**Background**

A national agricultural extension service lends machines to village cooperatives that sow rice and feed crops on small, wet or terraced plots. Tractors bog down there, and spreading by hand is slow and uneven. The service will buy by public tender an electric multirotor drone that broadcasts seed and granular fertiliser. It expects to take 1,500 a year. This is a middle-priced working tool: price weighs heavily in the award, and so do spare parts and repair by local mechanics.

**Goals**

- Carry 10 kg of granules in a 10 L hopper.
- Spread a strip 3 to 6 m wide. The pilot starts and stops the flow from the ground and is told when the hopper is empty.
- Hover for 8 minutes at full load with a fifth of the battery left.
- Come down under control if one rotor stops.
- Let the spreading unit come off for cleaning without tools.

**Constraints**

- Take-off mass: 30 kg at most.
- Across the turning rotors: 2.2 m at most, because it starts from field tracks.
- For transport: a space of 1.0 by 1.0 m, 0.65 m high, reached without tools.
- Landing: twice the take-off weight on one side of the gear.
- Supply: twelve-cell lithium packs, 44.4 V, to suit the service's chargers.
- Environment: fertiliser dust, rain, mud and rinsing with a hose.
- Existing accessories must fit. A terrain radar looks down and ahead and needs four M4 threads, 82 by 40 mm apart. Spray nozzles go under the rotors, each on two M3 threads 44 mm apart.

The maker has machining, sheet-metal, welding, moulding and assembly shops. Its regular suppliers cover castings, forgings, extrusions, composites, springs, rubber, printed parts, gears, coatings, circuit boards, motors and batteries.

---

**What 10 kg in the air asks for**

I budget 16 kg for the aircraft with its battery, so it takes off at 26 kg, or 255 N. The rotors must hold that for minutes and have about as much again for gusts and climbing. The other cases are one stopped rotor, a landing of 510 N on one skid, and daily contact with fertiliser.

**How many rotors fit in 2.2 m**

With 118 mm between blade tips, four rotors could be 842 mm across, six 655 mm and eight 524 mm. Four give the most disc area, but when one stops the other three cannot keep the aircraft level. Eight give the least area and need two more arms. I choose six.

They need not fill the limit. At 584 mm, on a circle of 1,404 mm, the aircraft measures 1,988 mm across and the arms stay short. Hover takes 255 / 6 = 42.5 N per rotor. If one stops and its opposite idles, four must give 64 N each.

**Direct drive, and how little is left at the top**

A gearbox on each rotor would add wear and lubrication in dust, so each motor drives its propeller directly. At 180 rpm/V the motor gives 0.053 N m/A.

| | Needed | Available |
|---|---|---|
| Loaded hover, 4,000 rpm | 1.2 N m | 1.5 N m continuous |
| Full thrust of 101 N, 6,300 rpm | 2.9 N m | 3.0 N m peak |

Six rotors give 606 N, 2.4 times the weight. The lower of two 10 x 19 x 5 mm bearings takes the lift. The upper one floats on a wave spring, so heat cannot jam the pair.

The blades pivot so that they can be stowed, and spin straightens them. I estimate a pull of 1.9 kN per blade at full thrust, still to be spin-tested. A cover plate ties the two bolt heads together, so the bolts are not cantilevered.

**Arms that fold sideways**

Unfolded arms cannot meet the 1 m limit. Folding them down would give a small footprint, but the motors would then hang less than 60 mm above the ground, in mud and stubble. I put the pivot upright, 315 mm from the centre, so lift bends the joint but does not turn it.

The moment there is 101 N x 0.387 m = 39 N m. Two 7075 halves butt together, and a threaded sleeve draws them tight by hand. The preload that keeps them shut under that moment is still to be worked out. Folded by 119°, the rotors lie 389 mm from the centre. A disc spring at the pivot brakes the folded arm with 0.7 N m.

That is too little for transport. With the aircraft on its side, a pod with its motor and propeller can pull with 7.5 N x 0.387 m = 2.9 N m. A buckled strap therefore goes round all six pods and draws each arm against the next hinge. The way round is 6 x 389 + 2π x 39 = 2,579 mm, and the strap is 2,800 mm long. In flight it stays on the aircraft, wound eight times round the two right legs and buckled.

The inner tube is 6061 aluminium, 40 mm round with flats 37 mm apart, which stop it turning in its clamps. At the outer clamp it carries 101 x 0.562 = 57 N m. Even a plain 37 mm tube with the same 1.5 mm wall would see only 40 MPa, against about 97 MPa in fatigue. The outer tube is carbon, 28 x 25 mm. Where it leaves the hinge it sees 34 N m and 43 MPa.

**Two plates and twelve saddles**

One thick plate would have to take the arm moments in bending. Two 2 mm G10 plates, 46 mm apart, take them mostly as push and pull. Each arm lies in two saddles 61 mm apart, and the outer cap is pushed up with 101 x 623 / 61 = 1,030 N. Its two M3 screws carry 515 N each, about 115 MPa on the core. I estimate 58 MPa in the plates at full thrust, to be proved by a static pull.

**The load under the centre**

The hopper hangs centrally between the legs, so the balance changes little as it empties. The battery lies on top of it and slides in from the tail. A battery underneath would block the outlet.

The legs are 18 x 14 mm carbon tubes, splayed 20°. On a hard landing each takes 255 N at a lever of 147 mm, or 37 N m and about 103 MPa. Aluminium doublers under the bottom plate lead that moment into the saddles.

**Throwing granules astern**

A slot under the hopper would sow a strip little wider than the hopper, and a blower needs ducts and much more power. A 164 mm disc with eight vanes does it at 1,250 rpm, which is 10 m/s at the vane ends. Granules drop 30° from the nose and leave about 150° later, so the fan lies behind.

A flat shutter turns 90° to open or close the chute. Its servo gives 1 N m, and 22 to 39 teeth raise that to almost 1.8 N m. The disc motor also drives a stirrer through two stages of 15 to 42 teeth, which gives 159 rpm.

The motor is rated at 0.15 N m. At 5 kg a minute the granules take 0.083 x 131 x 0.078² = 0.066 N m. That leaves 0.66 N m at the stirrer, which damp fertiliser may exceed.

**Making 1,500 a year**

- **Shells, leg clamps, blades and the spreader's housing, cover, guard and disc** are injection moulded: ABS for the shells and PA6-GF30 for the rest. Clamp halves part at their split face, and one shape serves both sides.
- **Pods and leg sockets**, at 9,000 and 6,000 a year, justify die-casting in A380. They need draft, and the leg sockets' bores are milled to fit the tubes.
- **Saddles, caps and hubs** are laser cut from plate, then drilled and tapped. Their outlines are flat, so no tool is needed.
- **Hinges, sleeves and motor parts** are turned.
- **The hopper** is rotationally moulded in HDPE with a 3 mm wall. A blown wall would run thin at the filler.
- **Metal in the granules** is stainless or brass: the shutter, the stirrer and its shaft, and the hopper's threaded inserts.

I buy the rotor motors' stators and magnet rings, the spreader's motor and servo, controllers, flight electronics, battery, straps, carbon tubes and bearings.

**Leads through a joint that moves**

A loaded hover draws 3,500 W / 44.4 V = 79 A, which I split over two pairs of AWG8 leads. Each arm's leads run inside the tubes, with slack at the fold and chamfered edges where they cross it. Plus and minus contacts have different diameters and opposite genders, so they cannot be crossed.

**Assembly and repair**

The bottom plate gets its saddles and boards on the bench, then goes into the lower shell. Landing gear, finished arms and electronics follow, then hopper, spreader, upper plates and canopy. Propellers and battery come last. The arms' strap is wound on the bench and slipped over the right legs before their brackets go on.

To change an arm, a mechanic removes the canopy and centre plate, unplugs the leads and cuts their tie, takes out one retaining screw and loosens four clamp screws. The spreader hangs on two thumb screws 170° apart, so it fits one way round only.

**Against the brief**

| Target | Verdict |
|---|---|
| 10 kg payload | Met on thrust, 2.4 times the weight; the hopper's clamps and the leg sockets hold the legs by friction and are to be tested |
| 10 L hopper | To be tested by filling |
| Strip of 3 to 6 m | To be tested |
| Flow control and empty signal | Met: shutter, disc speed and level sensor |
| 8 minutes with a fifth left | 710 Wh x 0.8 / 3,500 W = 9.7 minutes; to be tested |
| One rotor stopped | Thrust suffices, 64 of 101 N, but at about 1.8 N m, above the continuous 1.5 N m, so only for a quick descent. The rotors' hands alternate, so the four left cannot correct the heading without tilting the aircraft; the flight controller must be set to let the heading go and keep it level while it turns. Heating and control in that descent to be tested. The buyer must be asked if turning is acceptable; if not, the rotors' order or number must change |
| Spreader off without tools | Met by two thumb screws and two hand-turned plugs |
| 30 kg at take-off | Met, 26 kg |
| 2.2 m across | Met, 1.99 m |
| Transport space | Met, about 850 by 805 by 563 mm, in 1,000 by 1,000 by 650 mm |
| Twice the weight on one side | Legs calculated at 103 MPa, the tube's strength still to be confirmed; skids, sockets and clamps to be tested |
| 44.4 V packs | Met: 50.4 V when full, electronics good for 60 V; the chargers' plugs are to be asked of the buyer |
| Dust, rain and rinsing | To be tested |
| Radar and nozzle threads | Met: M4 at 82 by 40 mm, M3 at 44 mm |
| Price | Not costed; to be done before the tender |

These weak spots stay open:

- The motors have only 3% of torque to spare at full thrust. It is to be measured, and thrust capped if they fall short; twice the weight takes about 2.4 N m.
- The disc guard hangs 41.5 mm above the ground, so the landing spot must be flat. Where it isn't, longer legs are needed, and the transport height leaves 87 mm for them.
- The arms fold only in sequence, and in transport they depend on the strap. If it is forgotten and the aircraft is tilted or jolted, an arm can swing out and strike whoever carries it, so the strap must be buckled before anyone lifts the folded aircraft. A catch that holds 2.9 N m must be added at the hinge.
- The stirrer and disc share one small motor. If damp fertiliser asks more than it gives, a larger one must be fitted.

I will not release it until the descent without heading has been flown.

design.py (build123d, millimetres) builds the pieces and their assembly, and ends with product, the parts list, where each made piece names the folder of its shop programs. Its other words: bodies: what moves as one, the first standing still; joins: how the copies of a body hold; joints: a tree, each at 0 in the pose drawn; stops: copies that meet at the end of a range; couples: gears, screws, belts and cables; order: each copy with the way it comes from, and how far; show: about six seconds of the product at work; carries: the load of its use; yearly: how many are made in a year; spec: the ratings, loads, sizes and flows of such a product; drives: what moves each axis; tools: tool points with their payload; balances: it walks, flies, swims or balances; harnesses: wires and cables with their ends, holds and runs, cut to length; tolerances: datums, sizes and fits that matter, by piece. Part 1 of 4:

FILE: design.py
"""Six-rotor spreading aircraft with a 10 L hopper. The nose, which is the filler end, points to -y."""

import math
from collections import namedtuple
from functools import cache

from build123d import *


SUB, KEEP = Mode.SUBTRACT, Mode.INTERSECT
SIDES = (1, -1)
UP, DOWN = (0, 0, 1), (0, 0, -1)
PITCH = {3: 0.5, 4: 0.7, 5: 0.8, 6: 1.0}
CLEAR = {3: 3.4, 4: 4.5, 5: 5.5, 6: 6.6}
DRAFT = 1.0

# Skeleton
ARM_Z = 486
ARM_ANGLES = range(0, 360, 60)
FOLD_R = 315
ROTOR_R = 702
FOLD_ANGLE = 119  # where an arm meets the next hinge
BLADE_FOLD = (-109, 115)  # from the hub to a hub screw's head

# Shells, about the point where the arms' axes meet
FACE_R = 160
NOSE_R = FACE_R / math.cos(math.radians(30))
SIDE_FACE, CORNER_FACE, WAIST = 32, 45, (142, 50)
SHELL_WALL, SHELL_CORNER = 2.2, 6
BAND_Z, BELLY_Z, BELLY_INSET = -32, -51, 22
LIP_H, LIP_INSET = 2.5, 1.2  # rebate between the shells
ARM_HOLE = 44
# y; half width and height of the spine, of the hood's edge and of its foot; height at the eaves
ROOF = [(-195, 3, 14, 12, 13.5, 20, 13, 8), (-160, 14, 39, 44, 31, 54, 28, 20), (-120, 25, 57, 72, 42, 85, 35, 24),
        (-65, 35, 71, 88, 53, 106, 38, 28), (0, 40, 77, 92, 61, 112, 39, 29), (60, 38, 74, 86, 60, 106, 39, 28),
        (120, 28, 60, 62, 48, 78, 36, 24), (175, 14, 36, 30, 32, 42, 28, 20)]
EAVES = 175
CANOPY_SCREW_Z, TAB_W, TAB_T, TAB_INSET = 5.5, 10, 2, 2.4
SHELL_WELLS = [(x * 70, y * 75) for x in SIDES for y in SIDES]
LEG_WINDOW = [(103, 52.5), (137.5, 52.5), (128, 79.5), (103, 79.5)]
LEAD_HOLES = [(x * 120, y * 10) for x in SIDES for y in SIDES]
SPREADER_LEAD = (-92, 84)
AERIAL_LEAD, AERIAL_HOLE, AERIAL_L = (92, 84), 5, 32
GROMMET_HOLE = 9
HATCH, HATCH_OPENING, HATCH_PITCH, HATCH_T = 58, 36, 47, 1.52
STATUS_Z, STATUS_D = -12, 10

# Frame inside the shells
PLATE_T, DECK = 2, 23
RING_R, RING_LOBE, RING_NOTCH, NOSE_NOTCH, BAY_R = 148, 37, 134, 120, 75
DOUBLER_T, INSULATOR_T = 3.04, 0.5
# Outward between two arms, and across: it forks round the outlet and leaves room for a lead
DOUBLER = [(78, -8), (78, -19), (105, -31), (132, -50), (144, -47), (139, -27), (146, 5), (146, 49), (130, 49), (130, 19), (78, 19), (78, 8), (101, 8), (101, -8)]
SADDLE_AT, SADDLE_T, SADDLE_W, SADDLE_GAP = (79, 140), 7.94, 70, 54
SADDLE_SCREW_Y, CLAMP_SCREW_Y, CLAMP_SLIT, CAP_LAND = 31, 23.5, 1, 12
LIMIT_AT = (16.3, -16.3)
POST_R, POST_ANGLE, POST_D = 63, 22, 6
SPACER_H, BOARD_T = 8, 1.6
POWER_BOARD_R, XT90_R, XT30_R, XT30_ANGLES = 70, 54, 95, (30, 150, 270)
LEAD_PAD_X, LEAD_PITCH, LEAD_DRILL = 63.8, 16, 4.4
SIGNAL_BOARD_R, SIGNAL_R, SIGNAL_SCREW_ANGLES = 46, 38, (150, 330)
CONTROLLER, PAD_T = (46, 36, 14), 2
POWER_MODULE, POWER_MODULE_AT = (40, 26, 12), (0, -132)
RECEIVER, RECEIVER_AT = (20, 32, 10), (21, 126)
ANTENNA_D, ANTENNA_H, ANTENNA_Y = 50, 14, 109  # at the tail, which keeps its compass away from the heavy leads
BAY_SLOTS = [(x * 24, y * d) for x in SIDES for y in SIDES for d in (28, 44)]

# Arms
TUBE_D, TUBE_FLATS, TUBE_CORNER, TUBE_WALL, TUBE_L = 40, 37, 8, 1.5, 230
TUBE_START = SADDLE_AT[0] - SADDLE_T / 2
HINGE_D, HINGE_BORE, INNER_HALF_L, HINGE_RIVET_AT = 42, 24, 60, -45
TUBE_SEAT = TUBE_START + TUBE_L - FOLD_R
PIVOT_Y, PIVOT_D, PIVOT_L, KNUCKLE_R, TONGUE, KNUCKLE_PLAY, NOTCH, RUN_OUT = 16, 5, 20, 5, 10, 0.03, 9, 6.5
PIVOT_SPRING, PIVOT_SPRING_GAP = (5.2, 8, 0.6), 0.45  # 260 N on the tongue brake the fold with 0.7 N m
CABLE_EDGE, CABLE_EDGE_R, CABLE_EDGE_FROM = 0.8, 10, 65  # the bore is chamfered where the leads cross the fold
LOCK_THREAD, LOCK_PITCH, LOCK_FROM, LOCK_TO, LOCK_TRAVEL = 44, 4, -22, -10, 36  # square thread
LOCK_GROOVE, LOCK_DEPTH, LOCK_PLAY = 2.15, 0.95, 0.15
LOCK_RING, LOCK_RING_GLAND, LOCK_RING_Z = 1.5, 1.2, 14.2  # its drag keeps the sleeve from shaking loose
COLLAR_L, SOCKET_D, OUTER_HALF_L, BOOM_SEAT = 13, 32, 53, 17
SLEEVE_D, SLEEVE_END = 47.5, 21
BOND = 0.1  # glue line on the diameter
BOOM_D, BOOM_WALL, BOOM_L = 28, 1.5, 330
BOOM_RIVET_AT, SINK_D, SUNK_BY = 44, 5.4, 0.25  # the heads lie under the surface that the sleeve slides on

# Pod and motor, about the point where the arm's axis meets the rotor's
POD_R, POD_WALL, POD_TOP, POD_DECK, POD_BAND, POD_DEPTH, POD_FLOOR_R = 39, 2, 14, 2.5, 6, 18, 31
POD_CLAMP_END, POD_CLAMP_D, POD_CHEEK, POD_BOSS_H, POD_SLIT = -87, 32, 20.5, 15, 0.5
POD_GASKET_T, CABLE_WAY = 1.5, 20
POD_SCREWS = [(x, y * 18) for x in (-81, -51) for y in SIDES]
POD_POCKETS = [(x, z) for x in (-73.5, -66, -58.5) for z in (3.4, 8)]
COVER_SCREWS, COVER_SEAT = [(x * 18, y * 26.5) for x in SIDES for y in SIDES], 3
NOZZLE_HOLES = [(0, y * 22) for y in SIDES]  # M3 for a spray nozzle
LENS_X, LENS_W, LENS_R, LENS_H, LENS_WALL = 23, 38, 36.3, 11.5, 1.5
LAMP_BOARD, LAMP_X = (9, 36, 1), 27
ESC, ESC_X, PHASE_X = (42, 34, 13), -3, -22
PHASE_SOCKET, PHASE_SOCKET_AT = (20, 9, 9), (5, -16)  # MR60
MOTOR_BEARING, BEARING_FIT = (10, 19, 5), 0.005  # sealed 6800 with C3 clearance on a k5 shaft
FLOATING_SEAT, PRELOAD_SPRING, PRELOAD_GAP = MOTOR_BEARING[1] + 0.02, (15.6, 18.7, 1), 0.8  # the upper outer ring slides on a wave spring
CARRIER_FOOT, CARRIER_TOP, CARRIER_SPIGOT, CARRIER_D, CARRIER_SCREW_R = 12.5, 38, 22, 36, 14
STATOR_D, STATOR_H, STATOR_Z, STATOR_BORE, WINDING, SLOTS, POLES = 62, 15, 22, 32, 3.5, 24, 28
BELL_D, YOKE_BORE, YOKE_Z, YOKE_TOP, BELL_TOP = 67.5, 65.5, 16.5, 43, 48
SKIRT_Z, SKIRT_BORE, YOKE_PRESS, BELL_WEB, BELL_HUB_R = 38.5, 60.5, 0.04, 6.5, 9  # seat of the magnet ring
VENT_R, VENT_W, VENT_ARC, VENT_ANGLES = 24.2, 10.5, 22, range(30, 360, 60)
SHAFT_HEAD, SHAFT_PRESS, BEARING_SEAT = (14, 2), 0.03, MOTOR_BEARING[1] - 0.012
SHAFT_FOOT, SHAFT_WASHER = CARRIER_FOOT + 0.3, (4.3, 12, 1.6)  # it ends short, so that its screw clamps inner rings and sleeve
HUB_T, HUB_SCREW_R, BLADE_PIVOT, HUB_END_R, HUB_COVER_T = 6.35, 11.5, 22, 7, 2.28
HUB_COVER_WAIST = 12  # lets a key pass to the hub screws
ROOT_D, ROOT_T, BLADE_WASHER, WAVE_WASHER = 21, 5.5, (6.2, 14, 0.3), (6.4, 12, 0.8)  # for a pull of 1.9 kN at full thrust
BLADE_BOLT_D, BLADE_SHOULDER, BLADE_THREAD, BLADE_THREAD_L, BLADE_BOLT_SEAT, BLADE_BOLT_POSITION = 6, 10, 5, 6, 1, 0.025
BLADE_Z = BELL_TOP + HUB_T + BLADE_WASHER[2] + ROOT_T / 2
BLADE_EDGE = 0.9
# 23 x 8.5 inch: span from the pivot, leading edge, trailing edge, pitch angle, thickness, camber, rise
BLADE = [(3, 9.3, -9.3, 0, 5.2, 0, 0), (15, 9.5, -12, 4, 5.2, 0.1, 0), (29, 10.6, -20, 12.5, 4.9, 0.6, 0.2), (45, 12.2, -28.5, 17.5, 4.5, 1.2, 0.4),
         (63, 13.6, -32.4, 18, 4.2, 1.6, 0.6), (84, 14, -32.3, 16.6, 4, 1.7, 0.8), (108, 13.7, -30.3, 14.6, 3.8, 1.7, 1), (135, 13, -27.6, 12.6, 3.5, 1.6, 1.2),
         (163, 11.9, -24.6, 10.8, 3.1, 1.4, 1.4), (190, 10.5, -21.6, 9.4, 2.8, 1.2, 1.6), (215, 9, -18.7, 8.3, 2.4, 1, 1.8), (237, 7.2, -16, 7.5, 2, 0.8, 2),
         (255, 4.6, -13.9, 7, 1.7, 0.6, 2.2), (270, 0.5, -12, 6.7, 1.4, 0.3, 2.3)]

# Landing gear; distances along a leg count from the skid's axis
SKID_X, SKID_Z, SKID_L, LEG_Y, SPLAY = 276, 19, 480, 66, 20
LEG_D, LEG_WALL, LEG_L, SKID_WALL = 18, 2, 450, 1.5
LEG_TOP = (ARM_Z - DECK - PLATE_T - DOUBLER_T - SKID_Z) / math.cos(math.radians(SPLAY))
CUSHION_D, CUSHION_L, CUSHION_END = 38, 152, 9
LEG_SOCKET_D, LEG_SOCKET_L, LEG_FLANGE_T, LEG_SLIT, LEG_SLIT_L = 24, 37, 6, 3.175, 22
LEG_SEAT = LEG_D / 2 + LEG_L - LEG_TOP
LEG_SCREWS = [(-18, 0), (-2, 16.5), (-2, -16.5)]
PINCH_AT, PINCH_W = (-14.5, 4.5 - LEG_SOCKET_L), 16  # wide enough for the slit's cutter and 2 d of thread, so it takes M3 x 16
SPLIT, EAR_T, EAR_AT, EAR_W = 0.25, 4.75, 16.5, 11
TEE_D, TEE_RUN, TEE_H, TEE_EAR_AT, TEE_SPOT = 23, 36, 44, 38, 10.4
COLLAR_D, COLLAR_H = 24, 26
BRACKET_AT, BRACKET_ARM, BRACKET_T = 311, 20, 4.5
HOLDER_AT, POLES_AT, POLE_D, POLE_FLANGE = 404, [(-26, 8), (-26, -8)], 12, (14, 2.5)
POLE_TAIL, POLE_NECK, POLE_NOSE, POLE_SKIN, PIN_L = 24, 4, 14, 1.3, 11
PLUS_PIN, MINUS_PIN = 7, 6  # AS150 and XT150, in opposite genders: neither mates with the other pole, on the aircraft or on the pack
LUG_W, LUG_FROM, LUG_TO, LUG_T, LUG_SCREWS = 23, -34, 8, 3.5, (-27, -15)
LUG_GAP = BRACKET_T + 0.05
ARM_STRAP_W, ARM_STRAP_T, ARM_STRAP_TURNS, ARM_STRAP_AT = 20, 1, 8, 240  # it holds the folded arms, and is kept on the right legs in flight

# Hopper, with heights above the ground
HOPPER_WALL, HOPPER_EDGE = 3, 7  # rotationally moulded, as a blown wall runs thin at the filler
HOPPER_X, HOPPER_FRONT, HOPPER_REAR, HOPPER_TOP, THROAT_Z = 138, -168, 165, 342, 143
BED_Z, BED_STEP = 324, (-130, -96)
NECK_D, NECK_Z, NECK_GASKET_T = 115, 120.2, 3
FRONT_SLOPE, REAR_SLOPE = ((-57, THROAT_Z), (HOPPER_FRONT, 236)), ((57, THROAT_Z), (120, 178))
# Three corners of each facet on the right; the left mirrors it
HOPPER_FACETS = [((89, -168, 236), (89, -168, 342), (138, -117, 264)), ((138, 125, 270), (138, 125, 342), (89, 165, 240)),
                 ((138, 0, 319), (138, 50, 319), (125, 0, 342)), ((89, -168, 236), (138, -117, 264), (38, -57, 143)),
                 ((138, 0, 260), (138, 50, 260), (95, 0, 176)), ((95, 0, 176), (95, 50, 176), (57, 0, 143)),
                 ((138, 125, 270), (89, 165, 240), (75, 120, 178)), ((38, 57, 143), (95, 88, 176), (75, 120, 178))]
REAR_RISE = (REAR_SLOPE[1], (HOPPER_REAR, 240))
FILLER_AT, FILLER_LEAN, FILLER_D, FILLER_BLEND = (0, -201, 355), 15, 114, 6
FILLER_NECK, FILLER_NECK_H, FILLER_MOUTH, FILLER_PITCH = 90, 15, 74, 5
RIDGE_W, RIDGE_H, CAP_RIDGE_H, RIDGE_Z, RIDGE_LAG, CAP_BORE = 1.1, 1.5, 0.8, 4.3, 1.6, 93.3  # one turn of thread on neck and cap
FILLER_CAP_D, FILLER_CAP_H, FILLER_CAP_T, GASKET_T = 100, 17.5, 2.5, 1.5
RIVET_NUT, RIVET_BULGE, THIN_HEAD = (6, 12, 9, 1), 9, (7, 0.4)  # shank, its length, flange, its thickness
RADAR_PITCH, RADAR_ROWS = 82, (107, 147)
SENSOR_AT, SENSOR_D, SENSOR_L = (-15, 36), 12, 12
BATTERY, BATTERY_Y, BATTERY_LEAD_X = (160, 200, 70), 14, 60
TRAY, TRAY_SCREWS, TRAY_SPACER = (184, 218), (171, 160), (4.3, 9, 3)  # the straps pass in the 4 mm under it
GRIP_PAD, GRIP_PAD_X, STOP_BAR, STOP_L, STOP_PITCH = (14, 190, 1), 72, 8, 90, 70
STOP_Y = (BATTERY[1] + STOP_BAR) / 2 + 0.5
STRAP_Y, STRAP_W, STRAP_T, STRAP_LAP = (-45, 45), 20, 2, 130
TRAY_Z = BED_Z + RIVET_NUT[3] + TRAY_SPACER[2]

# Spreader, about the middle of the barrel's foot; its +x points to the nose
SPREADER_Z = 65
BARREL_R, BARREL_H, BARREL_WALL, SEAT_Z, COLLAR_R, COLLAR_TOP = 49, 37, 2.4, 51, 60.5, 70.5
SIGHT_W, SIGHT_H, SIGHT_Z, THUMB_Z, THUMB_ANGLES = 31, 7, 62.5, 66, (140, 310)  # not opposite, so that it goes on one way round only
RIB_R, BREATHER_Z, BREATHER_D = 50.3, 23, 6
GUARD_R, GUARD_T, GUARD_H, WING_ROOT, WING_TIP = 88, 2.2, 23.5, 16, (-14, 125)
# Its works
FLOOR_Z, FLOOR_TOP, COVER_T, COVER_R = 9, 12, 2.2, 57.5
WELL_ANGLE = 30  # granules leave the anticlockwise disc 150 degrees after they drop, so the fan lies astern
WELL_PLAN, WELL_LEDGE = [(23.8, -19.3), (65, -56.7), (65, 56.7), (23.8, 19.3)], 0.5
WINDOW_R, SHUTTER_R, SHUTTER_T, SHUTTER_Z, VALVE_ANGLE = 43, 46, 1.52, 7.2, 90
RAIL_R, RAIL_Z, DRAIN_R, DRAIN_ANGLES = 44.1, SHUTTER_Z - 0.2, 33, (115, 180, 300)
VALVE_MODULE, VALVE_TEETH, SERVO_TEETH, SERVO_ANGLE, GEAR_W = 1, 39, 22, 230, 4
PEG_R, PEG_D, PEG_HOLE, PEG_HEAD, JOURNAL_D = 12.6, 3, 3.2, 4.8, 17
SERVO, SERVO_OFFSET, SERVO_EAR, SERVO_EAR_Z, SERVO_TURN = (35.5, 15, 29), 9.5, 21, 7, -22
DISC_MOTOR_D, DISC_MOTOR_H, DISC_MOTOR_FOOT, DISC_MOTOR_SCREW_R = 42, 26, 6.5, 12.5
SMALL_BEARING, DISC_BEARING_Z, STIR_BEARING_Z = (6, 13, 5), 3, (51.5, 62)
SHAFT_SEAL, SPACER_D, SLINGER, DISC_WASHER = (8, 14, 4), 8, (6.1, 14, 1.5), (5.3, 10, 1)
STIR_MODULE, PINION_TEETH, WHEEL_TEETH, BACKLASH = 0.8, 15, 42, 0.16
IDLER_X, IDLER_ANGLE = STIR_MODULE * (PINION_TEETH + WHEEL_TEETH) / 2, WELL_ANGLE + 90
PINION_Z, PINION_W, IDLER_Z, IDLER_H, STIR_GEAR_Z, IDLER_PIN_D = 38.8, 6, 39.5, 11.2, 46, 4
IDLER_PIN_Z, IDLER_SEAT, IDLER_BOSS, IDLER_THREAD_L = IDLER_Z - 0.1, 4.5, 6.2, 6.5
IDLER_W, STIRRER_WASHER, PINION_WASHER = 5, (4.3, 9, 2), (3.2, 9, 0.8)
STIRRER_Z, STIRRER_T, STIRRER_R, STIRRER_W, PADDLE_W, PADDLE_H, PADDLE_Y = 72, 1.52, 45, 13, 15, 15, 8
SHAFT_FLAT, STIR_THREAD_L = 2.5, 8
DISC_D, DISC_Z, DISC_T, VANE_TOP, VANES, DISC_HUB = 164, -22, 2, -6, 8, (-13, -4.5)
VANE_FROM, VANE_TO = 18, 78
MODULE, MODULE_AT = (14, 26, 25), (-34, 3)
MODULE_SOCKETS = {12: (-60, -3, 19.5), 8: (-57, 8, 32)}  # thread and mouth; both stand out by more than their coupling nuts need


# ---------------------------------------------------------------- drawing aids

Bore = namedtuple("Bore", "at along d depth kind", defaults=["plain"])  # kind: plain, sunk (countersunk), reamed, tapped (through) or blind (tapped)


def tan(angle):
    return math.tan(math.radians(angle))


def polar(r, angle, across=0):
    c, s = math.cos(math.radians(angle)), math.sin(math.radians(angle))
    return (r * c - across * s, r * s + across * c)


def level(z):
    return Plane.XY.offset(z)


def outline(points, plane=Plane.XY, radius=0):
    """A sketch of straight sides, with its corners rounded."""
    face = Face(Wire.make_polygon([(*p, 0) for p in points]))
    face = face if face.normal_at().Z > 0 else Face(Wire.make_polygon([(*p, 0) for p in points[::-1]]))
    return plane * (face.fillet_2d(radius, face.vertices()) if radius else face)


def section(points):
    """The half section (radius, height) of a round piece."""
    return outline(points, Plane.XZ)


def inset(points, by):
    """An anticlockwise polygon with every side moved inward."""
    corners = []
    for a, b, c in zip(points[-1:] + points[:-1], points, points[1:] + points[:1]):
        m, n = (Vector(p[1] - q[1], q[0] - p[0]).normalized() for p, q in ((a, b), (b, c)))
        corner = Vector(b) + (m + n) * (by / (1 + m.dot(n)))
        corners.append((corner.X, corner.Y))
    return corners


def pilot_depth(bore):
    """How deep a tapped hole is drilled."""
    return bore.depth + (3 if bore.kind == "blind" else 4) * PITCH[bore.d]


def drilled(bores):
    """What drills and taps take out."""
    cutters = []
    for bore in bores:
        r = bore.d / 2
        shape = [(0, 0), (r, 0), (r, bore.depth), (0, bore.depth)]
        if bore.kind == "blind":
            core, deep = r - PITCH[bore.d] / 2, pilot_depth(bore)
            shape[3:] = [(core, bore.depth), (core, deep), (0, deep + 0.6 * core)]
        if bore.kind == "sunk":
            shape[1:2] = [(SINK_D / 2, 0), (r, SINK_D / 2 - r)]
        cutters.append(Plane(bore.at, z_dir=bore.along) * Solid.revolve(section(shape), 360, Axis.Z))
    return cutters


def spot(place, *point):
    return tuple((place * Pos(*point)).position) if point else tuple(place.position)


def way(place, *direction):
    return tuple(round(v, 6) for v in Vector(spot(place, *(direction or UP))) - place.position)


def into(place, d, depth, kind="plain"):
    """A hole that enters where a screw's head would sit."""
    return Bore(spot(place), way(place, *DOWN), d, depth, kind)


def gear_outline(module, teeth, turn=0):
    """Involute teeth of 20 degrees, the first on +x."""
    pitch_r = module * teeth / 2
    base, root, tip = pitch_r * math.cos(math.radians(20)), pitch_r - 1.25 * module, pitch_r + module
    involute = lambda r: math.sqrt(max((r / base) ** 2 - 1, 0)) - math.acos(min(base / r, 1))
    half = lambda r: math.degrees((math.pi * module - BACKLASH) / (4 * pitch_r) + involute(pitch_r) - involute(r))
    radii = [max(base, root) + (tip - max(base, root)) * f for f in (0, 0.45, 1)]
    edges = []
    for k in range(teeth):
        a = turn + 360 * k / teeth
        rise, fall = ([polar(r, a + side * half(r)) for r in radii] for side in (-1, 1))
        feet = [polar(root, a - half(root)), polar(root, a + half(root)), polar(root, a + 360 / teeth - half(root))]
        edges += [Edge.make_three_point_arc(*rise), Edge.make_line(rise[2], fall[2]), Edge.make_three_point_arc(*fall[::-1]), Edge.make_line(*feet[1:])]
        if base > root:
            edges += [Edge.make_line(feet[0], rise[0]), Edge.make_line(fall[0], feet[1])]
    return Face(Wire(edges))


def flatted(d, flat, z=0):
    """A round with one flat, which faces +x."""
    with BuildSketch(level(z)) as sketch:
        Circle(d / 2)
        with Locations((flat + d / 2, 0)):
            Rectangle(d, d, mode=SUB)
    return sketch.sketch


def round_piece(points):
    with BuildPart() as piece:
        revolve(section(points), Axis.Z)
    return piece.part


def ring(bore, d, length):
    return round_piece([(bore / 2, 0), (d / 2, 0), (d / 2, length), (bore / 2, length)])


def case(size, radius=2):
    with BuildPart() as piece:
        with BuildSketch():
            RectangleRounded(*size[:2], radius)
        extrude(amount=size[2])
        chamfer(piece.edges().group_by(Axis.Z)[-1], 0.6)
    return piece.part


# ---------------------------------------------------------------- body

RIGHT_PLAN = [polar(FACE_R, -60, CORNER_FACE), (WAIST[0], -WAIST[1]), (FACE_R, -SIDE_FACE), (FACE_R, SIDE_FACE), WAIST,
              polar(FACE_R, 60, -CORNER_FACE), polar(FACE_R, 60, CORNER_FACE)]
PLAN = [(0, -NOSE_R), *RIGHT_PLAN, *[(-x, y) for x, y in RIGHT_PLAN[::-1]]]


@cache
def plan(z, by=0):
    """The body's outline at a height; both shells lean in from the seam."""
    return outline(inset(PLAN, by + abs(z) * tan(DRAFT)), level(z), SHELL_CORNER)


def on_wall(side, share, z):
    """A place on the outside of a shell's wall, with its z outward."""
    a, b = Vector(PLAN[side]), Vector(PLAN[(side + 1) % len(PLAN)])
    along = (b - a).normalized()
    return Plane(a + (b - a) * share + Vector(0, 0, z), along, (along.Y, -along.X, 0)).location * Pos(0, 0, -abs(z) * tan(DRAFT))


TABS = [on_wall(side, share, 0) for side, share in ((0, 0.31), (1, 0.55), (5, 0.45), (9, 0.55), (13, 0.45), (14, 0.69))]
CANOPY_SCREWS = [tab * Pos(0, CANOPY_SCREW_Z, -0.05) for tab in TABS]
TAB_INSERTS = [tab * Pos(0, CANOPY_SCREW_Z, -TAB_INSET) for tab in TABS]
STATUS_LAMP = on_wall(7, 0.5, STATUS_Z) * Rot(DRAFT, 0, 0)
CANOPY_HOLES = [into(screw, CLEAR[3], 4) for screw in CANOPY_SCREWS]
LOWER_SHELL_HOLES = [into(insert * Pos(0, 0, 0.2), 4, 4) for insert in TAB_INSERTS] + [into(STATUS_LAMP, STATUS_D, 4)]


def arm_holes():
    return drilled([Bore((*polar(FACE_R - 8, a), 0), (*polar(1, a), 0), ARM_HOLE, 12) for a in ARM_ANGLES])


@cache
def canopy_form(wall=0.0, foot=0.0):
    """The canopy as a solid: an upright band under a roof with a raised hood and spine."""
    sections = []
    for y, spine_x, spine_z, hood_x, hood_z, foot_x, foot_z, eaves_z in ROOF:
        right = [(EAVES, -20), (EAVES, eaves_z), (foot_x, foot_z), (hood_x, hood_z), (spine_x, spine_z)]
        sections.append(outline(inset(right + [(-x, z) for x, z in right[::-1]], wall * 1.05), Plane.XZ.offset(-y)))
    with BuildPart() as form:
        loft([plan(foot, wall + 2 * foot * tan(DRAFT)), plan(90, wall)], ruled=True)
        loft(sections, mode=KEEP)
    return form.part


def canopy_moulding():
    with BuildPart() as canopy:
        add(canopy_form())
        add(canopy_form(SHELL_WALL, -1), mode=SUB)
        extrude(plan(0, LIP_INSET - 0.1), LIP_H + 0.2, mode=SUB)
        add(arm_holes(), mode=SUB)
    return canopy.part


def make_canopy():
    with BuildPart() as canopy:
        add(canopy_moulding())
        add(drilled(CANOPY_HOLES), mode=SUB)
    return canopy.part


def belly_form(wall=0.0):
    with BuildPart() as form:
        loft([plan(0, wall), plan(BAND_Z + 0.45 * wall, wall), plan(BELLY_Z + wall, BELLY_INSET + 0.37 * wall)], ruled=True)
    return form.part


def shell_well(wall=0.0):
    """A cone that rises from the belly to the bottom plate; with a wall, the hollow in it."""
    top, foot = -DECK - PLATE_T - wall, BELLY_Z + (-1 if wall else 1)
    return round_piece([(0, foot), (7 - wall, foot), (6 - wall, top), (0, top)])


def leg_windows():
    corners = [[(x * u, y * v) for u, v in LEG_WINDOW][::x * y] for x in SIDES for y in SIDES]
    return [Solid.make_loft([outline(inset(c, by), level(z), 3).outer_wire() for by, z in ((0, BAND_Z + 3), (0.5, BELLY_Z - 1))], True) for c in corners]


def lower_shell_moulding():
    floor = BELLY_Z + SHELL_WALL
    with BuildPart() as tabs:
        for tab in TABS:
            upright = Plane(tab * Rot(-90, 0, 0))
            blade = lambda z, w, outer, inner: outline([(-w / 2, outer), (w / 2, outer), (w / 2, inner), (-w / 2, inner)], upright.offset(z))
            loft([blade(BELLY_Z, TAB_W + 1.3, 1.6, TAB_INSET + TAB_T + 0.6), blade(0, TAB_W + 0.3, 1.6, TAB_INSET + TAB_T + 0.1)], ruled=True)
        add(belly_form(SHELL_WALL / 2), mode=KEEP)
        for tab in TABS:
            upright = Plane(tab * Rot(-90, 0, 0))
            loft([blade(0, TAB_W + 0.3, SHELL_WALL + 0.1, TAB_INSET + TAB_T + 0.1),
                  blade(2 * CANOPY_SCREW_Z, TAB_W, TAB_INSET + 0.1, TAB_INSET + TAB_T)], ruled=True)
            extrude(blade(0, TAB_W - 1, 1.6, 3), LIP_H)
    with BuildPart() as shell:
        add(belly_form())
        add(belly_form(SHELL_WALL), mode=SUB)
        extrude(plan(0, LIP_INSET) - plan(0, SHELL_WALL), LIP_H)
        add(tabs.part)
        add(arm_holes(), mode=SUB)
        add(leg_windows(), mode=SUB)
        with Locations(*SHELL_WELLS):
            add(shell_well())
            add(shell_well(2), mode=SUB)
            Hole(CLEAR[3] / 2)
        with BuildSketch(level(floor)):
            with GridLocations(HATCH_PITCH, HATCH_PITCH, 2, 2):
                Circle(3.2)
        extrude(amount=6, taper=DRAFT)
        with BuildSketch(level(BELLY_Z)):
            RectangleRounded(HATCH_OPENING, HATCH_OPENING, 4)
            with GridLocations(HATCH_PITCH, HATCH_PITCH, 2, 2):
                Circle(1.15)
            with Locations(*LEAD_HOLES, SPREADER_LEAD):
                Circle(GROMMET_HOLE / 2)
            with Locations(AERIAL_LEAD):
                Circle(AERIAL_HOLE / 2)
        extrude(amount=10, mode=SUB)
    return shell.part


def make_lower_shell():
    with BuildPart() as shell:
        add(lower_shell_moulding())
        add(drilled(LOWER_SHELL_HOLES), mode=SUB)
    return shell.part


def make_belly_hatch():
    with BuildPart() as hatch:
        with BuildSketch():
            RectangleRounded(HATCH, HATCH, 5)
            with GridLocations(HATCH_PITCH, HATCH_PITCH, 2, 2):
                Circle(CLEAR[3] / 2, mode=SUB)
            with GridLocations(1, 6, 1, 5):
                SlotOverall(30, 2, mode=SUB)
        extrude(amount=HATCH_T)
    return hatch.part


SADDLE_SCREWS = [polar(r, a, y * SADDLE_SCREW_Y) for a in ARM_ANGLES for r in SADDLE_AT for y in SIDES]
DOUBLER_SCREWS = [(x, y) for x, y in SADDLE_SCREWS if abs(y) < abs(x) * tan(60)]
POSTS = [polar(POST_R, a + POST_ANGLE) for a in ARM_ANGLES]
SIGNAL_SCREWS = [polar(SIGNAL_R, a) for a in SIGNAL_SCREW_ANGLES]
LEG_TOP_X = SKID_X - LEG_TOP * math.sin(math.radians(SPLAY))
SOCKET_SCREWS = [(x * (LEG_TOP_X + u), y * LEG_Y + v) for x in SIDES for y in SIDES for u, v in LEG_SCREWS]
OUTLET_WINDOW = [(4.5, 7.5), (-4.5, 7.5), (-4.5, 4), (-18.5, 4)]  # round an outlet and its fuse
BAY = [polar(BAY_R, a) for a in range(15, 360, 30)]


def make_bottom_plate():
    with BuildPart() as plate:
        with BuildSketch():
            add(plan(0, 7.5))
            with Locations(*SADDLE_SCREWS, *POSTS, *SIGNAL_SCREWS, *SOCKET_SCREWS, *SHELL_WELLS):
                Circle(CLEAR[3] / 2, mode=SUB)
            with PolarLocations(XT90_R, len(ARM_ANGLES)):
                RectangleRounded(14, 26, 2, mode=SUB)
            for a in XT30_ANGLES:
                add(outline([polar(XT30_R + r, a, y) for r, y in OUTLET_WINDOW + [(r, -y) for r, y in OUTLET_WINDOW[::-1]]], radius=1.7), mode=SUB)
            with Locations(SPREADER_LEAD, AERIAL_LEAD):
                Circle(6.5, mode=SUB)
        extrude(amount=PLATE_T)
    return plate.part


def make_leg_doubler():
    """It leads a leg's moment from the socket into the four nearest saddles."""
    with BuildPart() as doubler:
        with BuildSketch():
            add(outline([polar(r, 30, y) for r, y in DOUBLER], radius=3))
            with Locations(*[p for p in DOUBLER_SCREWS + SOCKET_SCREWS if min(p) > 0]):
                Circle(CLEAR[3] / 2, mode=SUB)
        extrude(amount=DOUBLER_T)
    return doubler.part


def make_ring_plate():
    notches = {a: NOSE_NOTCH if a + 30 == 270 else RING_NOTCH for a in ARM_ANGLES}
    rim = [p for a, notch in notches.items() for p in (polar(RING_R, a, -RING_LOBE), polar(RING_R, a, RING_LOBE), polar(notch, a + 30, -24),
                                                       polar(notch, a + 30, 24))]
    key_holes = [polar(r, a, y * CLAMP_SCREW_Y) for a in ARM_ANGLES for r in SADDLE_AT for y in SIDES]
    key_holes += [p for p in SOCKET_SCREWS if math.hypot(*p) < RING_NOTCH]
    with BuildPart() as plate:
        with BuildSketch():
            add(outline(rim, radius=5))
            add(outline(BAY, radius=5), mode=SUB)
            with Locations(*SADDLE_SCREWS):
                Circle(CLEAR[3] / 2, mode=SUB)
            with Locations(*key_holes):
                Circle(2.5, mode=SUB)
            with PolarLocations(SADDLE_AT[0], len(ARM_ANGLES)):
                Circle(CLEAR[3] / 2, mode=SUB)
            with Locations((0, ANTENNA_Y)), GridLocations(26, 26, 2, 2):
                Circle(CLEAR[3] / 2, mode=SUB)
        extrude(amount=PLATE_T)
    return plate.part


def make_centre_plate():
    with BuildPart() as plate:
        with BuildSketch():
            add(outline(inset(BAY, 1), radius=4))
            with PolarLocations(BAY_R - 1, 4):
                Circle(8, mode=SUB)
            with Locations(*POSTS):
                Circle(CLEAR[3] / 2, mode=SUB)
            with Locations(*BAY_SLOTS):
                RectangleRounded(17, 11, 2, mode=SUB)
                RectangleRounded(25, 5, 1.8, mode=SUB)
        extrude(amount=PLATE_T)
    return plate.part


def tube_section(grow=0.0, z=0):
    """The inner arm's outline: round, with a flat above and below."""
    with BuildSketch(level(z)) as sketch:
        Circle(TUBE_D / 2 + grow)
        Rectangle(2 * TUBE_D, TUBE_FLATS + 2 * grow, mode=KEEP)
        fillet([v for v in sketch.vertices() if abs(v.Y) > 1], TUBE_CORNER + grow)
    return sketch.sketch


SADDLE_HOLES = [*[Bore((x * SADDLE_SCREW_Y, y * DECK, SADDLE_T / 2), (0, -y, 0), 3, 8, "blind") for x in SIDES for y in SIDES],
                *[Bore((x * CLAMP_SCREW_Y, -CLAMP_SLIT / 2, SADDLE_T / 2), (0, -1, 0), 3, 9, "blind") for x in SIDES],
                Bore((*LIMIT_AT, 0), UP, 4, SADDLE_T, "tapped")]
CAP_HOLES = [*[Bore((x * CLAMP_SCREW_Y, CAP_LAND, SADDLE_T / 2), (0, -1, 0), CLEAR[3], CAP_LAND + 1) for x in SIDES],
             Bore((0, DECK, SADDLE_T / 2), (0, -1, 0), 3, DECK - TUBE_FLATS / 2, "tapped")]


def saddle_blank():
    right = [(SADDLE_W / 2, -DECK), (SADDLE_W / 2, DECK), (SADDLE_GAP / 2, DECK), (SADDLE_GAP / 2, -CLAMP_SLIT / 2)]
    with BuildPart() as saddle:
        with BuildSketch():
            add(outline(right + [(-x, y) for x, y in right[::-1]], radius=0.8))
            add(tube_section(), mode=SUB)
        extrude(amount=SADDLE_T)
    return saddle.part


def make_saddle():
    with BuildPart() as saddle:
        add(saddle_blank())
        add(drilled(SADDLE_HOLES), mode=SUB)
    return saddle.part


def saddle_cap_blank():
    half = SADDLE_GAP / 2 - 0.3
    right = [(half, CLAMP_SLIT / 2), (half, CAP_LAND), (TUBE_D / 2, CAP_LAND), (16, 18), (10, DECK)]
    with BuildPart() as cap:
        with BuildSketch():
            add(outline(right + [(-x, y) for x, y in right[::-1]], radius=0.8))
            add(tube_section(), mode=SUB)
        extrude(amount=SADDLE_T)
    return cap.part


def make_saddle_cap():
    with BuildPart() as cap:
        add(saddle_cap_blank())
        add(drilled(CAP_HOLES), mode=SUB)
    return cap.part


POST_HOLES = [Bore((0, 0, 0), UP, 3, 10, "blind"), Bore((0, 0, 2 * DECK), DOWN, 3, 10, "blind")]


def make_post():
    with BuildPart() as post:
        with BuildSketch():
            Circle(POST_D / 2)
        extrude(amount=2 * DECK)
        add(drilled(POST_HOLES), mode=SUB)
    return post.part


def make_board_spacer():
    return ring(3.2, POST_D, SPACER_H)


def make_power_board():
    with BuildPart() as board:
        with BuildSketch() as shape:
            Circle(POWER_BOARD_R)
            with PolarLocations(XT30_R - 14, len(XT30_ANGLES), XT30_ANGLES[0]):
                Rectangle(42, 22)
            fillet([v for v in shape.vertices() if abs(v.Y) > 1], 3)
            with Locations(*POSTS):
                Circle(1.6, mode=SUB)
            with GridLocations(2 * LEAD_PAD_X, LEAD_PITCH, 2, 2):
                Circle(LEAD_DRILL / 2, mode=SUB)
        extrude(amount=BOARD_T)
    return board.part


def signal_disc(thickness):
    with BuildPart() as disc:
        with BuildSketch():
            Circle(SIGNAL_BOARD_R)
            with Locations(*SIGNAL_SCREWS):
                Circle(1.6, mode=SUB)
        extrude(amount=thickness)
    return disc.part


def make_signal_board():
    return signal_disc(BOARD_T)


def make_board_insulator():
    return signal_disc(INSULATOR_T)


def make_controller_pad():
    with BuildPart() as pad:
        with BuildSketch():
            RectangleRounded(CONTROLLER[0] - 2, CONTROLLER[1] - 2, 3)
        extrude(amount=PAD_T)
    return pad.part


def make_antenna():
    r = ANTENNA_D / 2
    return round_piece([(0, 0), (r, 0), (r, ANTENNA_H - 4), (r - 5, ANTENNA_H), (0, ANTENNA_H)])


def make_status_lamp():
    r = (STATUS_D - BOND) / 2
    return round_piece([(0, -12), (r, -12), (r, 0), (r + 2, 0), (r + 2, 1.5), (r - 1, 3), (0, 3)])


def make_grommet():
    r, t = GROMMET_HOLE / 2, SHELL_WALL
    return round_piece([(3.2, -1.5), (r + 1.5, -1.5), (r + 1.5, 0), (r, 0), (r, t), (r + 1.5, t), (r + 1.5, t + 1.5), (3.2, t + 1.5)])


def make_arm_seal():
    r = ARM_HOLE / 2 + 0.3
    with BuildPart() as seal:
        revolve(section([(0, -4.5), (r - 0.8, -4.5), (r, -3), (r, 0), (r + 1.7, 0), (r + 1.7, 1.5), (r + 0.2, 3), (0, 3)]), Axis.Z)
        extrude(tube_section(-0.1), 5, both=True, mode=SUB)
    return seal.part


# ---------------------------------------------------------------- arms: z runs outward, y is up, the pivot lies toward +x

HINGE_RIVET_S = FOLD_R + HINGE_RIVET_AT - TUBE_START
INNER_TUBE_HOLES = [Bore((0, TUBE_FLATS / 2, SADDLE_T / 2), (0, -1, 0), 3.2, 3),
                    *[Bore((x * TUBE_D / 2, 0, HINGE_RIVET_S), (-x, 0, 0), 3.1, 3) for x in SIDES]]
HINGE_FORK_HOLES = [Bore((PIVOT_Y, 16, 0), (0, -1, 0), PIVOT_D - 0.02, 32, "reamed"),
                    *[Bore((x * HINGE_D / 2, 0, HINGE_RIVET_AT), (-x, 0, 0), 3.1, 3) for x in SIDES]]
BOOM_RIVET_HOLES = [Bore((x * SOCKET_D / 2, 0, BOOM_RIVET_AT), (-x, 0, 0), 3.1, 5, "sunk") for x in SIDES]
HINGE_TONGUE_HOLES = [Bore((PIVOT_Y, TONGUE / 2, 0), (0, -1, 0), PIVOT_D + 0.03, TONGUE + 1, "reamed"), *BOOM_RIVET_HOLES]
FORK_SLOT = (-TONGUE / 2 - KNUCKLE_PLAY, TONGUE / 2 + PIVOT_SPRING_GAP)
STEP_X = PIVOT_Y - KNUCKLE_R - 0.2


def make_inner_tube():
    with BuildPart() as tube:
        extrude(tube_section() - tube_section(-TUBE_WALL), TUBE_L)
        add(drilled(INNER_TUBE_HOLES), mode=SUB)
    return tube.part


def knuckle_waste(side):
    """What is milled off a hinge half's end, to leave its butting face and a half-round bar along the pivot."""
    with BuildSketch(Plane.XZ) as waste:
        with Locations((0, side * KNUCKLE_R)):
            Rectangle(2 * HINGE_D, 2 * KNUCKLE_R)
        with Locations((PIVOT_Y, 0)):
            Circle(KNUCKLE_R - 0.1, mode=SUB)
    return waste.sketch


def cable_edge(side):
    """The chamfer between a hinge half's bore and its butting face; it runs out before the knuckle."""
    reach = HINGE_BORE / 2 + CABLE_EDGE - CABLE_EDGE_R
    cone = [(0, 0), (reach, 0), (0, -side * reach)]
    sweep_round = Solid.revolve(section([(CABLE_EDGE_R + r, z) for r, z in cone]), 360 - 2 * CABLE_EDGE_FROM, Axis.Z)
    run_out = Solid.revolve(section(cone), 180, Axis.Z)
    return [Rot(0, 0, CABLE_EDGE_FROM) * sweep_round, Rot(0, 0, CABLE_EDGE_FROM) * Pos(CABLE_EDGE_R, 0) * Rot(0, 0, 180) * run_out,
            Rot(0, 0, -CABLE_EDGE_FROM) * Pos(CABLE_EDGE_R, 0) * run_out]


def lock_groove(r, z):
    """The turns of the lock's thread: a square groove whose outer side lies at r and whose lower flank passes +x at z."""
    with BuildPart() as turn:
        with BuildLine():
            Helix(LOCK_PITCH, LOCK_PITCH, r, (0, 0, z))
        sweep(section([(r - LOCK_DEPTH - 0.2, z), (r, z), (r, z + LOCK_GROOVE), (r - LOCK_DEPTH - 0.2, z + LOCK_GROOVE)]), is_frenet=True)
    return [Pos(0, 0, k * LOCK_PITCH) * turn.part for k in range(5)]


FORK_GROOVE_Z = LOCK_FROM - 5
SLEEVE_GROOVE_Z = FORK_GROOVE_Z + LOCK_GROOVE  # screwed home: the flanks bear, and the neck presses the tongue onto the fork
FORK_OUTSIDE = [(HINGE_D / 2, KNUCKLE_R), (HINGE_D / 2, LOCK_TO), (LOCK_THREAD / 2, LOCK_TO - 1), (LOCK_THREAD / 2, LOCK_FROM),
                (HINGE_D / 2, LOCK_FROM - 2), (HINGE_D / 2, -INNER_HALF_L)]
FORK_INSIDE = [((TUBE_D + BOND) / 2 + 0.3, -INNER_HALF_L), (TUBE_FLATS / 2 - 0.2, 3 - INNER_HALF_L), (TUBE_FLATS / 2 - 0.2, TUBE_SEAT),
               (HINGE_BORE / 2, TUBE_SEAT), (HINGE_BORE / 2, KNUCKLE_R)]


def make_hinge_fork():
    with BuildPart() as fork:
        revolve(section(FORK_OUTSIDE + FORK_INSIDE), Axis.Z)
        extrude(knuckle_waste(1), HINGE_D, both=True, mode=SUB)
        extrude(tube_section(BOND / 2, TUBE_SEAT), -INNER_HALF_L, mode=SUB)
        with Locations((PIVOT_Y, sum(FORK_SLOT) / 2, 0)):
            Box(16, FORK_SLOT[1] - FORK_SLOT[0], 2 * NOTCH, mode=SUB)
        add(cable_edge(1), mode=SUB)
        add(drilled(HINGE_FORK_HOLES), mode=SUB)
        for turn in lock_groove(LOCK_THREAD / 2 + 0.2, FORK_GROOVE_Z):
            add(turn, mode=SUB)
    return fork.part


TONGUE_OUTSIDE = [(SOCKET_D / 2 - 0.6, OUTER_HALF_L), (SOCKET_D / 2, OUTER_HALF_L - 0.6), (SOCKET_D / 2, COLLAR_L), (HINGE_D / 2 - 0.6, COLLAR_L),
                  (HINGE_D / 2, COLLAR_L - 0.6), (HINGE_D / 2, -KNUCKLE_R)]
TONGUE_INSIDE = [((BOOM_D + BOND) / 2 + 0.5, OUTER_HALF_L), ((BOOM_D + BOND) / 2, OUTER_HALF_L - 1), ((BOOM_D + BOND) / 2, BOOM_SEAT),
                 (HINGE_BORE / 2, BOOM_SEAT), (HINGE_BORE / 2, -KNUCKLE_R)]


def make_hinge_tongue():
    with BuildPart() as tongue:
        revolve(section(TONGUE_OUTSIDE + TONGUE_INSIDE[::-1]), Axis.Z)
        for y in SIDES:
            flank, run_out = y * TONGUE / 2, y * (TONGUE / 2 + RUN_OUT)
            notch = [(0, flank), (HINGE_D, flank), (HINGE_D, y * HINGE_D), (STEP_X, y * HINGE_D), (STEP_X, run_out), (0, run_out)]
            extrude(outline(notch), NOTCH, both=True, mode=SUB)
        extrude(knuckle_waste(-1), HINGE_D, both=True, mode=SUB)
        add(cable_edge(-1), mode=SUB)
        add(drilled(HINGE_TONGUE_HOLES), mode=SUB)
    return tongue.part


SLEEVE_OUTSIDE = [(SOCKET_D / 2 + 1.5, SLEEVE_END), (SLEEVE_D / 2 - 3.2, COLLAR_L + 2.5), (SLEEVE_D / 2 - 1, COLLAR_L + 1.5), (SLEEVE_D / 2 - 1, COLLAR_L - 3),
                  (SLEEVE_D / 2, COLLAR_L - 4), (SLEEVE_D / 2, LOCK_FROM)]
SLEEVE_RELIEF = (LOCK_THREAD / 2 + 0.25, LOCK_TO, LOCK_TO + 4)
SLEEVE_CORE_R, SLEEVE_PILOT_R, SLEEVE_NECK_R = LOCK_THREAD / 2 - LOCK_DEPTH + LOCK_PLAY, HINGE_D / 2 + 0.05, SOCKET_D / 2 + 0.1


def make_lock_sleeve():
    relief_r, relief_from, relief_to = SLEEVE_RELIEF
    inside = [(SLEEVE_CORE_R, LOCK_FROM), (SLEEVE_CORE_R, relief_from), (relief_r, relief_from), (relief_r, relief_to), (SLEEVE_PILOT_R, relief_to),
              (SLEEVE_PILOT_R, COLLAR_L), (SLEEVE_NECK_R + 0.5, COLLAR_L), (SLEEVE_NECK_R, COLLAR_L + 0.5), (SLEEVE_NECK_R, SLEEVE_END)]
    with BuildPart() as sleeve:
        revolve(section(SLEEVE_OUTSIDE + inside), Axis.Z)
        with BuildSketch(level(LOCK_RING_Z)):
            Circle(SOCKET_D / 2 + LOCK_RING_GLAND)
        extrude(amount=LOCK_GROOVE, mode=SUB)
        for turn in lock_groove(LOCK_THREAD / 2 + LOCK_PLAY, SLEEVE_GROOVE_Z)[:4]:
            add(turn, mode=SUB)
    return sleeve.part


def make_lock_ring():
    with BuildPart() as o_ring:
        Torus((SOCKET_D + LOCK_RING) / 2, LOCK_RING / 2)
    return o_ring.part


def make_outer_tube():
    with BuildPart() as tube:
        add(ring(BOOM_D - 2 * BOOM_WALL, BOOM_D, BOOM_L))
        with Locations((0, 0, -BOOM_SEAT)):
            add(drilled(BOOM_RIVET_HOLES), mode=SUB)
    return tube.part


def make_boom_rivet():
    """As set, with its bulge inside the tube."""
    r, head, grip = 1.5, SINK_D / 2 - SUNK_BY, (SOCKET_D - BOOM_D) / 2 + BOOM_WALL + 0.2
    return round_piece([(0, -SUNK_BY), (head, -SUNK_BY), (r, r - SINK_D / 2), (r, -grip), (2.2, -grip), (2.2, -grip - 0.8), (1.2, -grip - 1.8), (0, -grip - 1.8)])


# ---------------------------------------------------------------- pods: x runs outward, each half is built upward from the split

POD_TOP_OUTSIDE = [(0, 0), (POD_R, 0), (POD_R - 0.4, POD_TOP - 1), (POD_R - 1.4, POD_TOP), (0, POD_TOP)]
POD_TOP_INSIDE = [(0, 0), (POD_R - POD_WALL, 0), (POD_R - POD_WALL - 0.6, POD_TOP - POD_DECK - 1), (POD_R - POD_WALL - 1.6, POD_TOP - POD_DECK),
                  (0, POD_TOP - POD_DECK)]
POD_BASE_OUTSIDE = [(0, 0), (POD_R, 0), (POD_R - 0.2, POD_BAND), (POD_FLOOR_R + 2.5, POD_DEPTH - 2), (POD_FLOOR_R, POD_DEPTH), (0, POD_DEPTH)]
POD_BASE_INSIDE = [(0, 0), (POD_R - POD_WALL, 0), (POD_R - POD_WALL - 0.3, POD_BAND - 0.5), (POD_FLOOR_R + 0.3, POD_DEPTH - POD_WALL),
                   (0, POD_DEPTH - POD_WALL)]
CARRIER_SCREWS = [polar(CARRIER_SCREW_R, a) for a in range(45, 360, 90)]
HUB_SCREWS = [polar(HUB_SCREW_R, a) for a in range(45, 360, 90)]
POD_TOP_HOLES = [*[Bore((*p, POD_BOSS_H), DOWN, CLEAR[3], POD_BOSS_H + 1) for p in POD_SCREWS],
                 *[Bore((*p, POD_TOP), DOWN, CLEAR[3], POD_DECK + 1) for p in CARRIER_SCREWS],
                 *[Bore((*p, POD_SLIT), UP, 3, 8, "blind") for p in COVER_SCREWS]]
POD_BASE_HOLES = [*[Bore((*p, POD_SLIT), UP, 3, POD_BOSS_H - POD_SLIT, "tapped") for p in POD_SCREWS],
                  *[Bore((*p, 0), UP, CLEAR[3], COVER_SEAT + 1) for p in COVER_SCREWS],
                  *[Bore((*p, POD_DEPTH), DOWN, 3, 6, "tapped") for p in NOZZLE_HOLES]]

def pod_half(outside, inside):
    """A round cup with half a tube clamp, whose cheeks are ribbed."""
    cheek_from, cheek_to = POD_SCREWS[0][0], POD_SCREWS[-1][0]
    with BuildPart() as half:
        with BuildSketch(Plane.YZ):
            Circle(POD_CLAMP_D / 2)
        extrude(amount=POD_CLAMP_END - 1)
        with BuildSketch():
            with Locations((POD_CLAMP_END, 0)):
                Rectangle(-POD_CLAMP_END - POD_R + 3, 60, align=(Align.MIN, Align.CENTER))
        extrude(amount=20, taper=2, mode=KEEP)
        with BuildSketch():
            with Locations(((cheek_from + cheek_to) / 2, 0)):
                Rectangle(cheek_to - cheek_from, 2 * POD_CHEEK)
        extrude(amount=11, taper=2)
        with BuildSketch():
            with Locations(*POD_SCREWS):
                Circle(3.7)
        extrude(amount=POD_BOSS_H, taper=1.5)
        for y in SIDES:
            with BuildSketch(Plane((0, y * POD_CHEEK, 0), (1, 0, 0), (0, -y, 0))):
                with Locations(*[(x, y * z) for x, z in POD_POCKETS]):
                    Rectangle(6, 3.2)
            extrude(amount=4, taper=5, mode=SUB)
        revolve(section(outside), Axis.Z)
        revolve(section(inside), Axis.Z, mode=SUB)
        boom_end = FOLD_R + BOOM_SEAT + BOOM_L - ROTOR_R + 0.5
        add(drilled([Bore((boom_end, 0, 0), (-1, 0, 0), BOOM_D, 60), Bore((boom_end, 0, 0), (1, 0, 0), CABLE_WAY, 10)]), mode=SUB)
    return half.part


def pod_top_casting():
    with BuildPart() as top:
        add(pod_half(POD_TOP_OUTSIDE, POD_TOP_INSIDE))
        with BuildSketch(level(POD_TOP - POD_DECK + 0.5)):
            for x, y in COVER_SCREWS:
                SlotCenterPoint((x * 1.03, y * 1.03), (x, y), 7.6)
        extrude(amount=POD_DECK - POD_TOP - 0.5, taper=3)
        with BuildSketch(level(POD_TOP)):
            Circle(CARRIER_SPIGOT / 2 + 0.1)
            with Locations((PHASE_X, 0)):
                SlotOverall(18, 8, rotation=90)  # filled with silicone round the phase wires, which isn't drawn
        extrude(amount=-POD_DECK, mode=SUB)
        split(bisect_by=level(POD_SLIT))
    return top.part


def make_pod_top():
    with BuildPart() as top:
        add(pod_top_casting())
        add(drilled(POD_TOP_HOLES), mode=SUB)
    return top.part


def lens_form(grow=0.0, height=LENS_H):
    """The lamp's block: flat at the back and sides, round in front."""
    with BuildPart() as form:
        with BuildSketch():
            with Locations((LENS_X + 20, 0)):
                Rectangle(40 + 2 * grow, LENS_W + 2 * grow)
        extrude(amount=height, taper=3)
        with BuildSketch():
            Circle(LENS_R + grow)
        extrude(amount=height, taper=3, mode=KEEP)
    return form.part


def pod_base_reliefs():
    """Notches that leave blunt edges where the lamp's window and the screws' wells break through the cone."""
    with BuildPart() as reliefs:
        with BuildSketch(level(POD_BAND + 1.5)):
            with Locations((POD_R, 0)):
                Rectangle(20, LENS_W + 0.5)
            for x, y in COVER_SCREWS:
                SlotCenterPoint((x * 1.2, y * 1.2), (x, y), 6.9)
        extrude(amount=POD_DEPTH, taper=-3)
    return reliefs.part


def pod_base_casting():
    with BuildPart() as bosses:
        with BuildSketch(level(POD_DEPTH)):
            for x, y in COVER_SCREWS:
                SlotCenterPoint((x * 1.1, y * 1.1), (x, y), 11.4)
        extrude(amount=-POD_DEPTH, taper=3)
        with BuildSketch(level(POD_DEPTH)):
            with Locations(*NOZZLE_HOLES):
                Circle(3.6)
        extrude(amount=-6, taper=4)
        revolve(section([(max(r - 1, 0), min(z, POD_DEPTH - 1)) for r, z in POD_BASE_OUTSIDE]), Axis.Z, mode=KEEP)
    with BuildPart() as base:
        add(pod_half(POD_BASE_OUTSIDE, POD_BASE_INSIDE))
        add(bosses.part)
        with Locations(*COVER_SCREWS):
            add(round_piece([(0, COVER_SEAT), (3.1, COVER_SEAT), (3.8, POD_DEPTH + 1), (0, POD_DEPTH + 1)]), mode=SUB)
        with Locations((0, 0, POD_BAND - 1)):
            add(lens_form(0.15, POD_DEPTH), mode=SUB)
        add(pod_base_reliefs(), mode=SUB)
        split(bisect_by=level(POD_SLIT))
    return base.part


def make_pod_base():
    with BuildPart() as base:
        add(pod_base_casting())
        add(drilled(POD_BASE_HOLES), mode=SUB)
    return base.part


def make_pod_gasket():
    with BuildPart() as gasket:
        with BuildSketch():
            Circle(POD_R - 0.2)
            Circle(POD_R - 3.7, mode=SUB)
            with Locations((-POD_R, 0)):
                Rectangle(POD_R, BOOM_D + 1, mode=SUB)
        extrude(amount=POD_GASKET_T)
    return gasket.part


def make_lens():
    with BuildPart() as lens:
        add(lens_form())
        fillet(lens.edges().group_by(Axis.Z)[-1], 1.2)
        add(lens_form(-LENS_WALL, LENS_H - LENS_WALL), mode=SUB)
    return lens.part


def make_motor_controller():
    with BuildPart() as controller:
        add(case(ESC, 4))
        with Locations((PHASE_SOCKET_AT[0] - ESC_X, PHASE_SOCKET_AT[1], ESC[2])):
            add(case(PHASE_SOCKET, 1))
    return controller.part


def make_lamp_board():
    with BuildPart() as board:
        with BuildSketch():
            RectangleRounded(*LAMP_BOARD[:2], 2)
        extrude(amount=LAMP_BOARD[2])
    return board.part


# ---------------------------------------------------------------- motors and propellers

CARRIER_HOLES = [Bore((*p, POD_TOP), UP, 3, 7, "blind") for p in CARRIER_SCREWS]
CARRIER_OUTSIDE = [(STATOR_BORE / 2 - 0.5, CARRIER_TOP), (STATOR_BORE / 2 - 0.02, CARRIER_TOP - 1), (STATOR_BORE / 2 - 0.02, STATOR_Z),
                   (CARRIER_D / 2, STATOR_Z),
                   (CARRIER_D / 2, POD_TOP), (CARRIER_SPIGOT / 2 - 0.2, POD_TOP), (CARRIER_SPIGOT / 2 - 0.2, CARRIER_FOOT)]
CARRIER_WAIST_R = 8.5
BELL_HOLES = [Bore((*p, BELL_TOP), DOWN, 3, BELL_WEB, "tapped") for p in HUB_SCREWS]
BELL_CROWN = [(BELL_D / 2 - 4.5, BELL_TOP), (BELL_D / 2, BELL_TOP - 2.5), (BELL_D / 2, YOKE_TOP)]
SKIRT_R = (YOKE_BORE + YOKE_PRESS) / 2
BELL_UNDERSIDE = [(6.3, CARRIER_TOP), (6.3, SKIRT_Z), (SKIRT_R - 0.3, SKIRT_Z), (SKIRT_R, SKIRT_Z + 0.4), (SKIRT_R, YOKE_TOP), (BELL_D / 2, YOKE_TOP)]
PRELOAD_Z = CARRIER_TOP - MOTOR_BEARING[2] - PRELOAD_GAP
CARRIER_LOWER_SEAT = [(BEARING_SEAT / 2 + 0.3, CARRIER_FOOT), (BEARING_SEAT / 2, CARRIER_FOOT + 0.3), (BEARING_SEAT / 2, CARRIER_FOOT + MOTOR_BEARING[2])]
CARRIER_UPPER_SEAT = [(FLOATING_SEAT / 2 + 0.3, CARRIER_TOP), (FLOATING_SEAT / 2, CARRIER_TOP - 0.3), (FLOATING_SEAT / 2, PRELOAD_Z), (CARRIER_WAIST_R, PRELOAD_Z)]
SHAFT_HOLE = Bore((0, 0, SHAFT_FOOT), UP, 4, 9, "blind")


def make_stator_carrier():
    inside = [*CARRIER_LOWER_SEAT, (CARRIER_WAIST_R, CARRIER_FOOT + MOTOR_BEARING[2]), *CARRIER_UPPER_SEAT[::-1]]
    with BuildPart() as carrier:
        revolve(section(CARRIER_OUTSIDE + inside), Axis.Z)
        add(drilled(CARRIER_HOLES), mode=SUB)
    return carrier.part


def make_stator():
    with BuildPart() as stator:
        with BuildSketch(level(STATOR_Z)):
            Circle(STATOR_D / 2)
            Circle(STATOR_BORE / 2, mode=SUB)
            with PolarLocations(STATOR_D / 2, SLOTS, 180 / SLOTS):
                Rectangle(12, 1.6, mode=SUB)
        extrude(amount=STATOR_H)
        chamfer(stator.edges().filter_by(GeomType.CIRCLE).sort_by(SortBy.RADIUS)[:2], 0.5)
        with BuildSketch(level(STATOR_Z - WINDING)):
            with PolarLocations(24, SLOTS):
                Rectangle(10, 4.4)
        extrude(amount=STATOR_H + 2 * WINDING)
    return stator.part


def make_magnet_ring():
    with BuildPart() as rotor:
        revolve(section([(YOKE_BORE / 2, YOKE_Z), (BELL_D / 2, YOKE_Z), (BELL_D / 2, YOKE_TOP), (YOKE_BORE / 2 + 0.3, YOKE_TOP),
                         (YOKE_BORE / 2, YOKE_TOP - 0.3)]), Axis.Z)
        with BuildSketch(level(STATOR_Z)):
            with PolarLocations(STATOR_D / 2 + 1.1, POLES):
                Rectangle(1.5, 5.8)
        extrude(amount=STATOR_H)
    return rotor.part
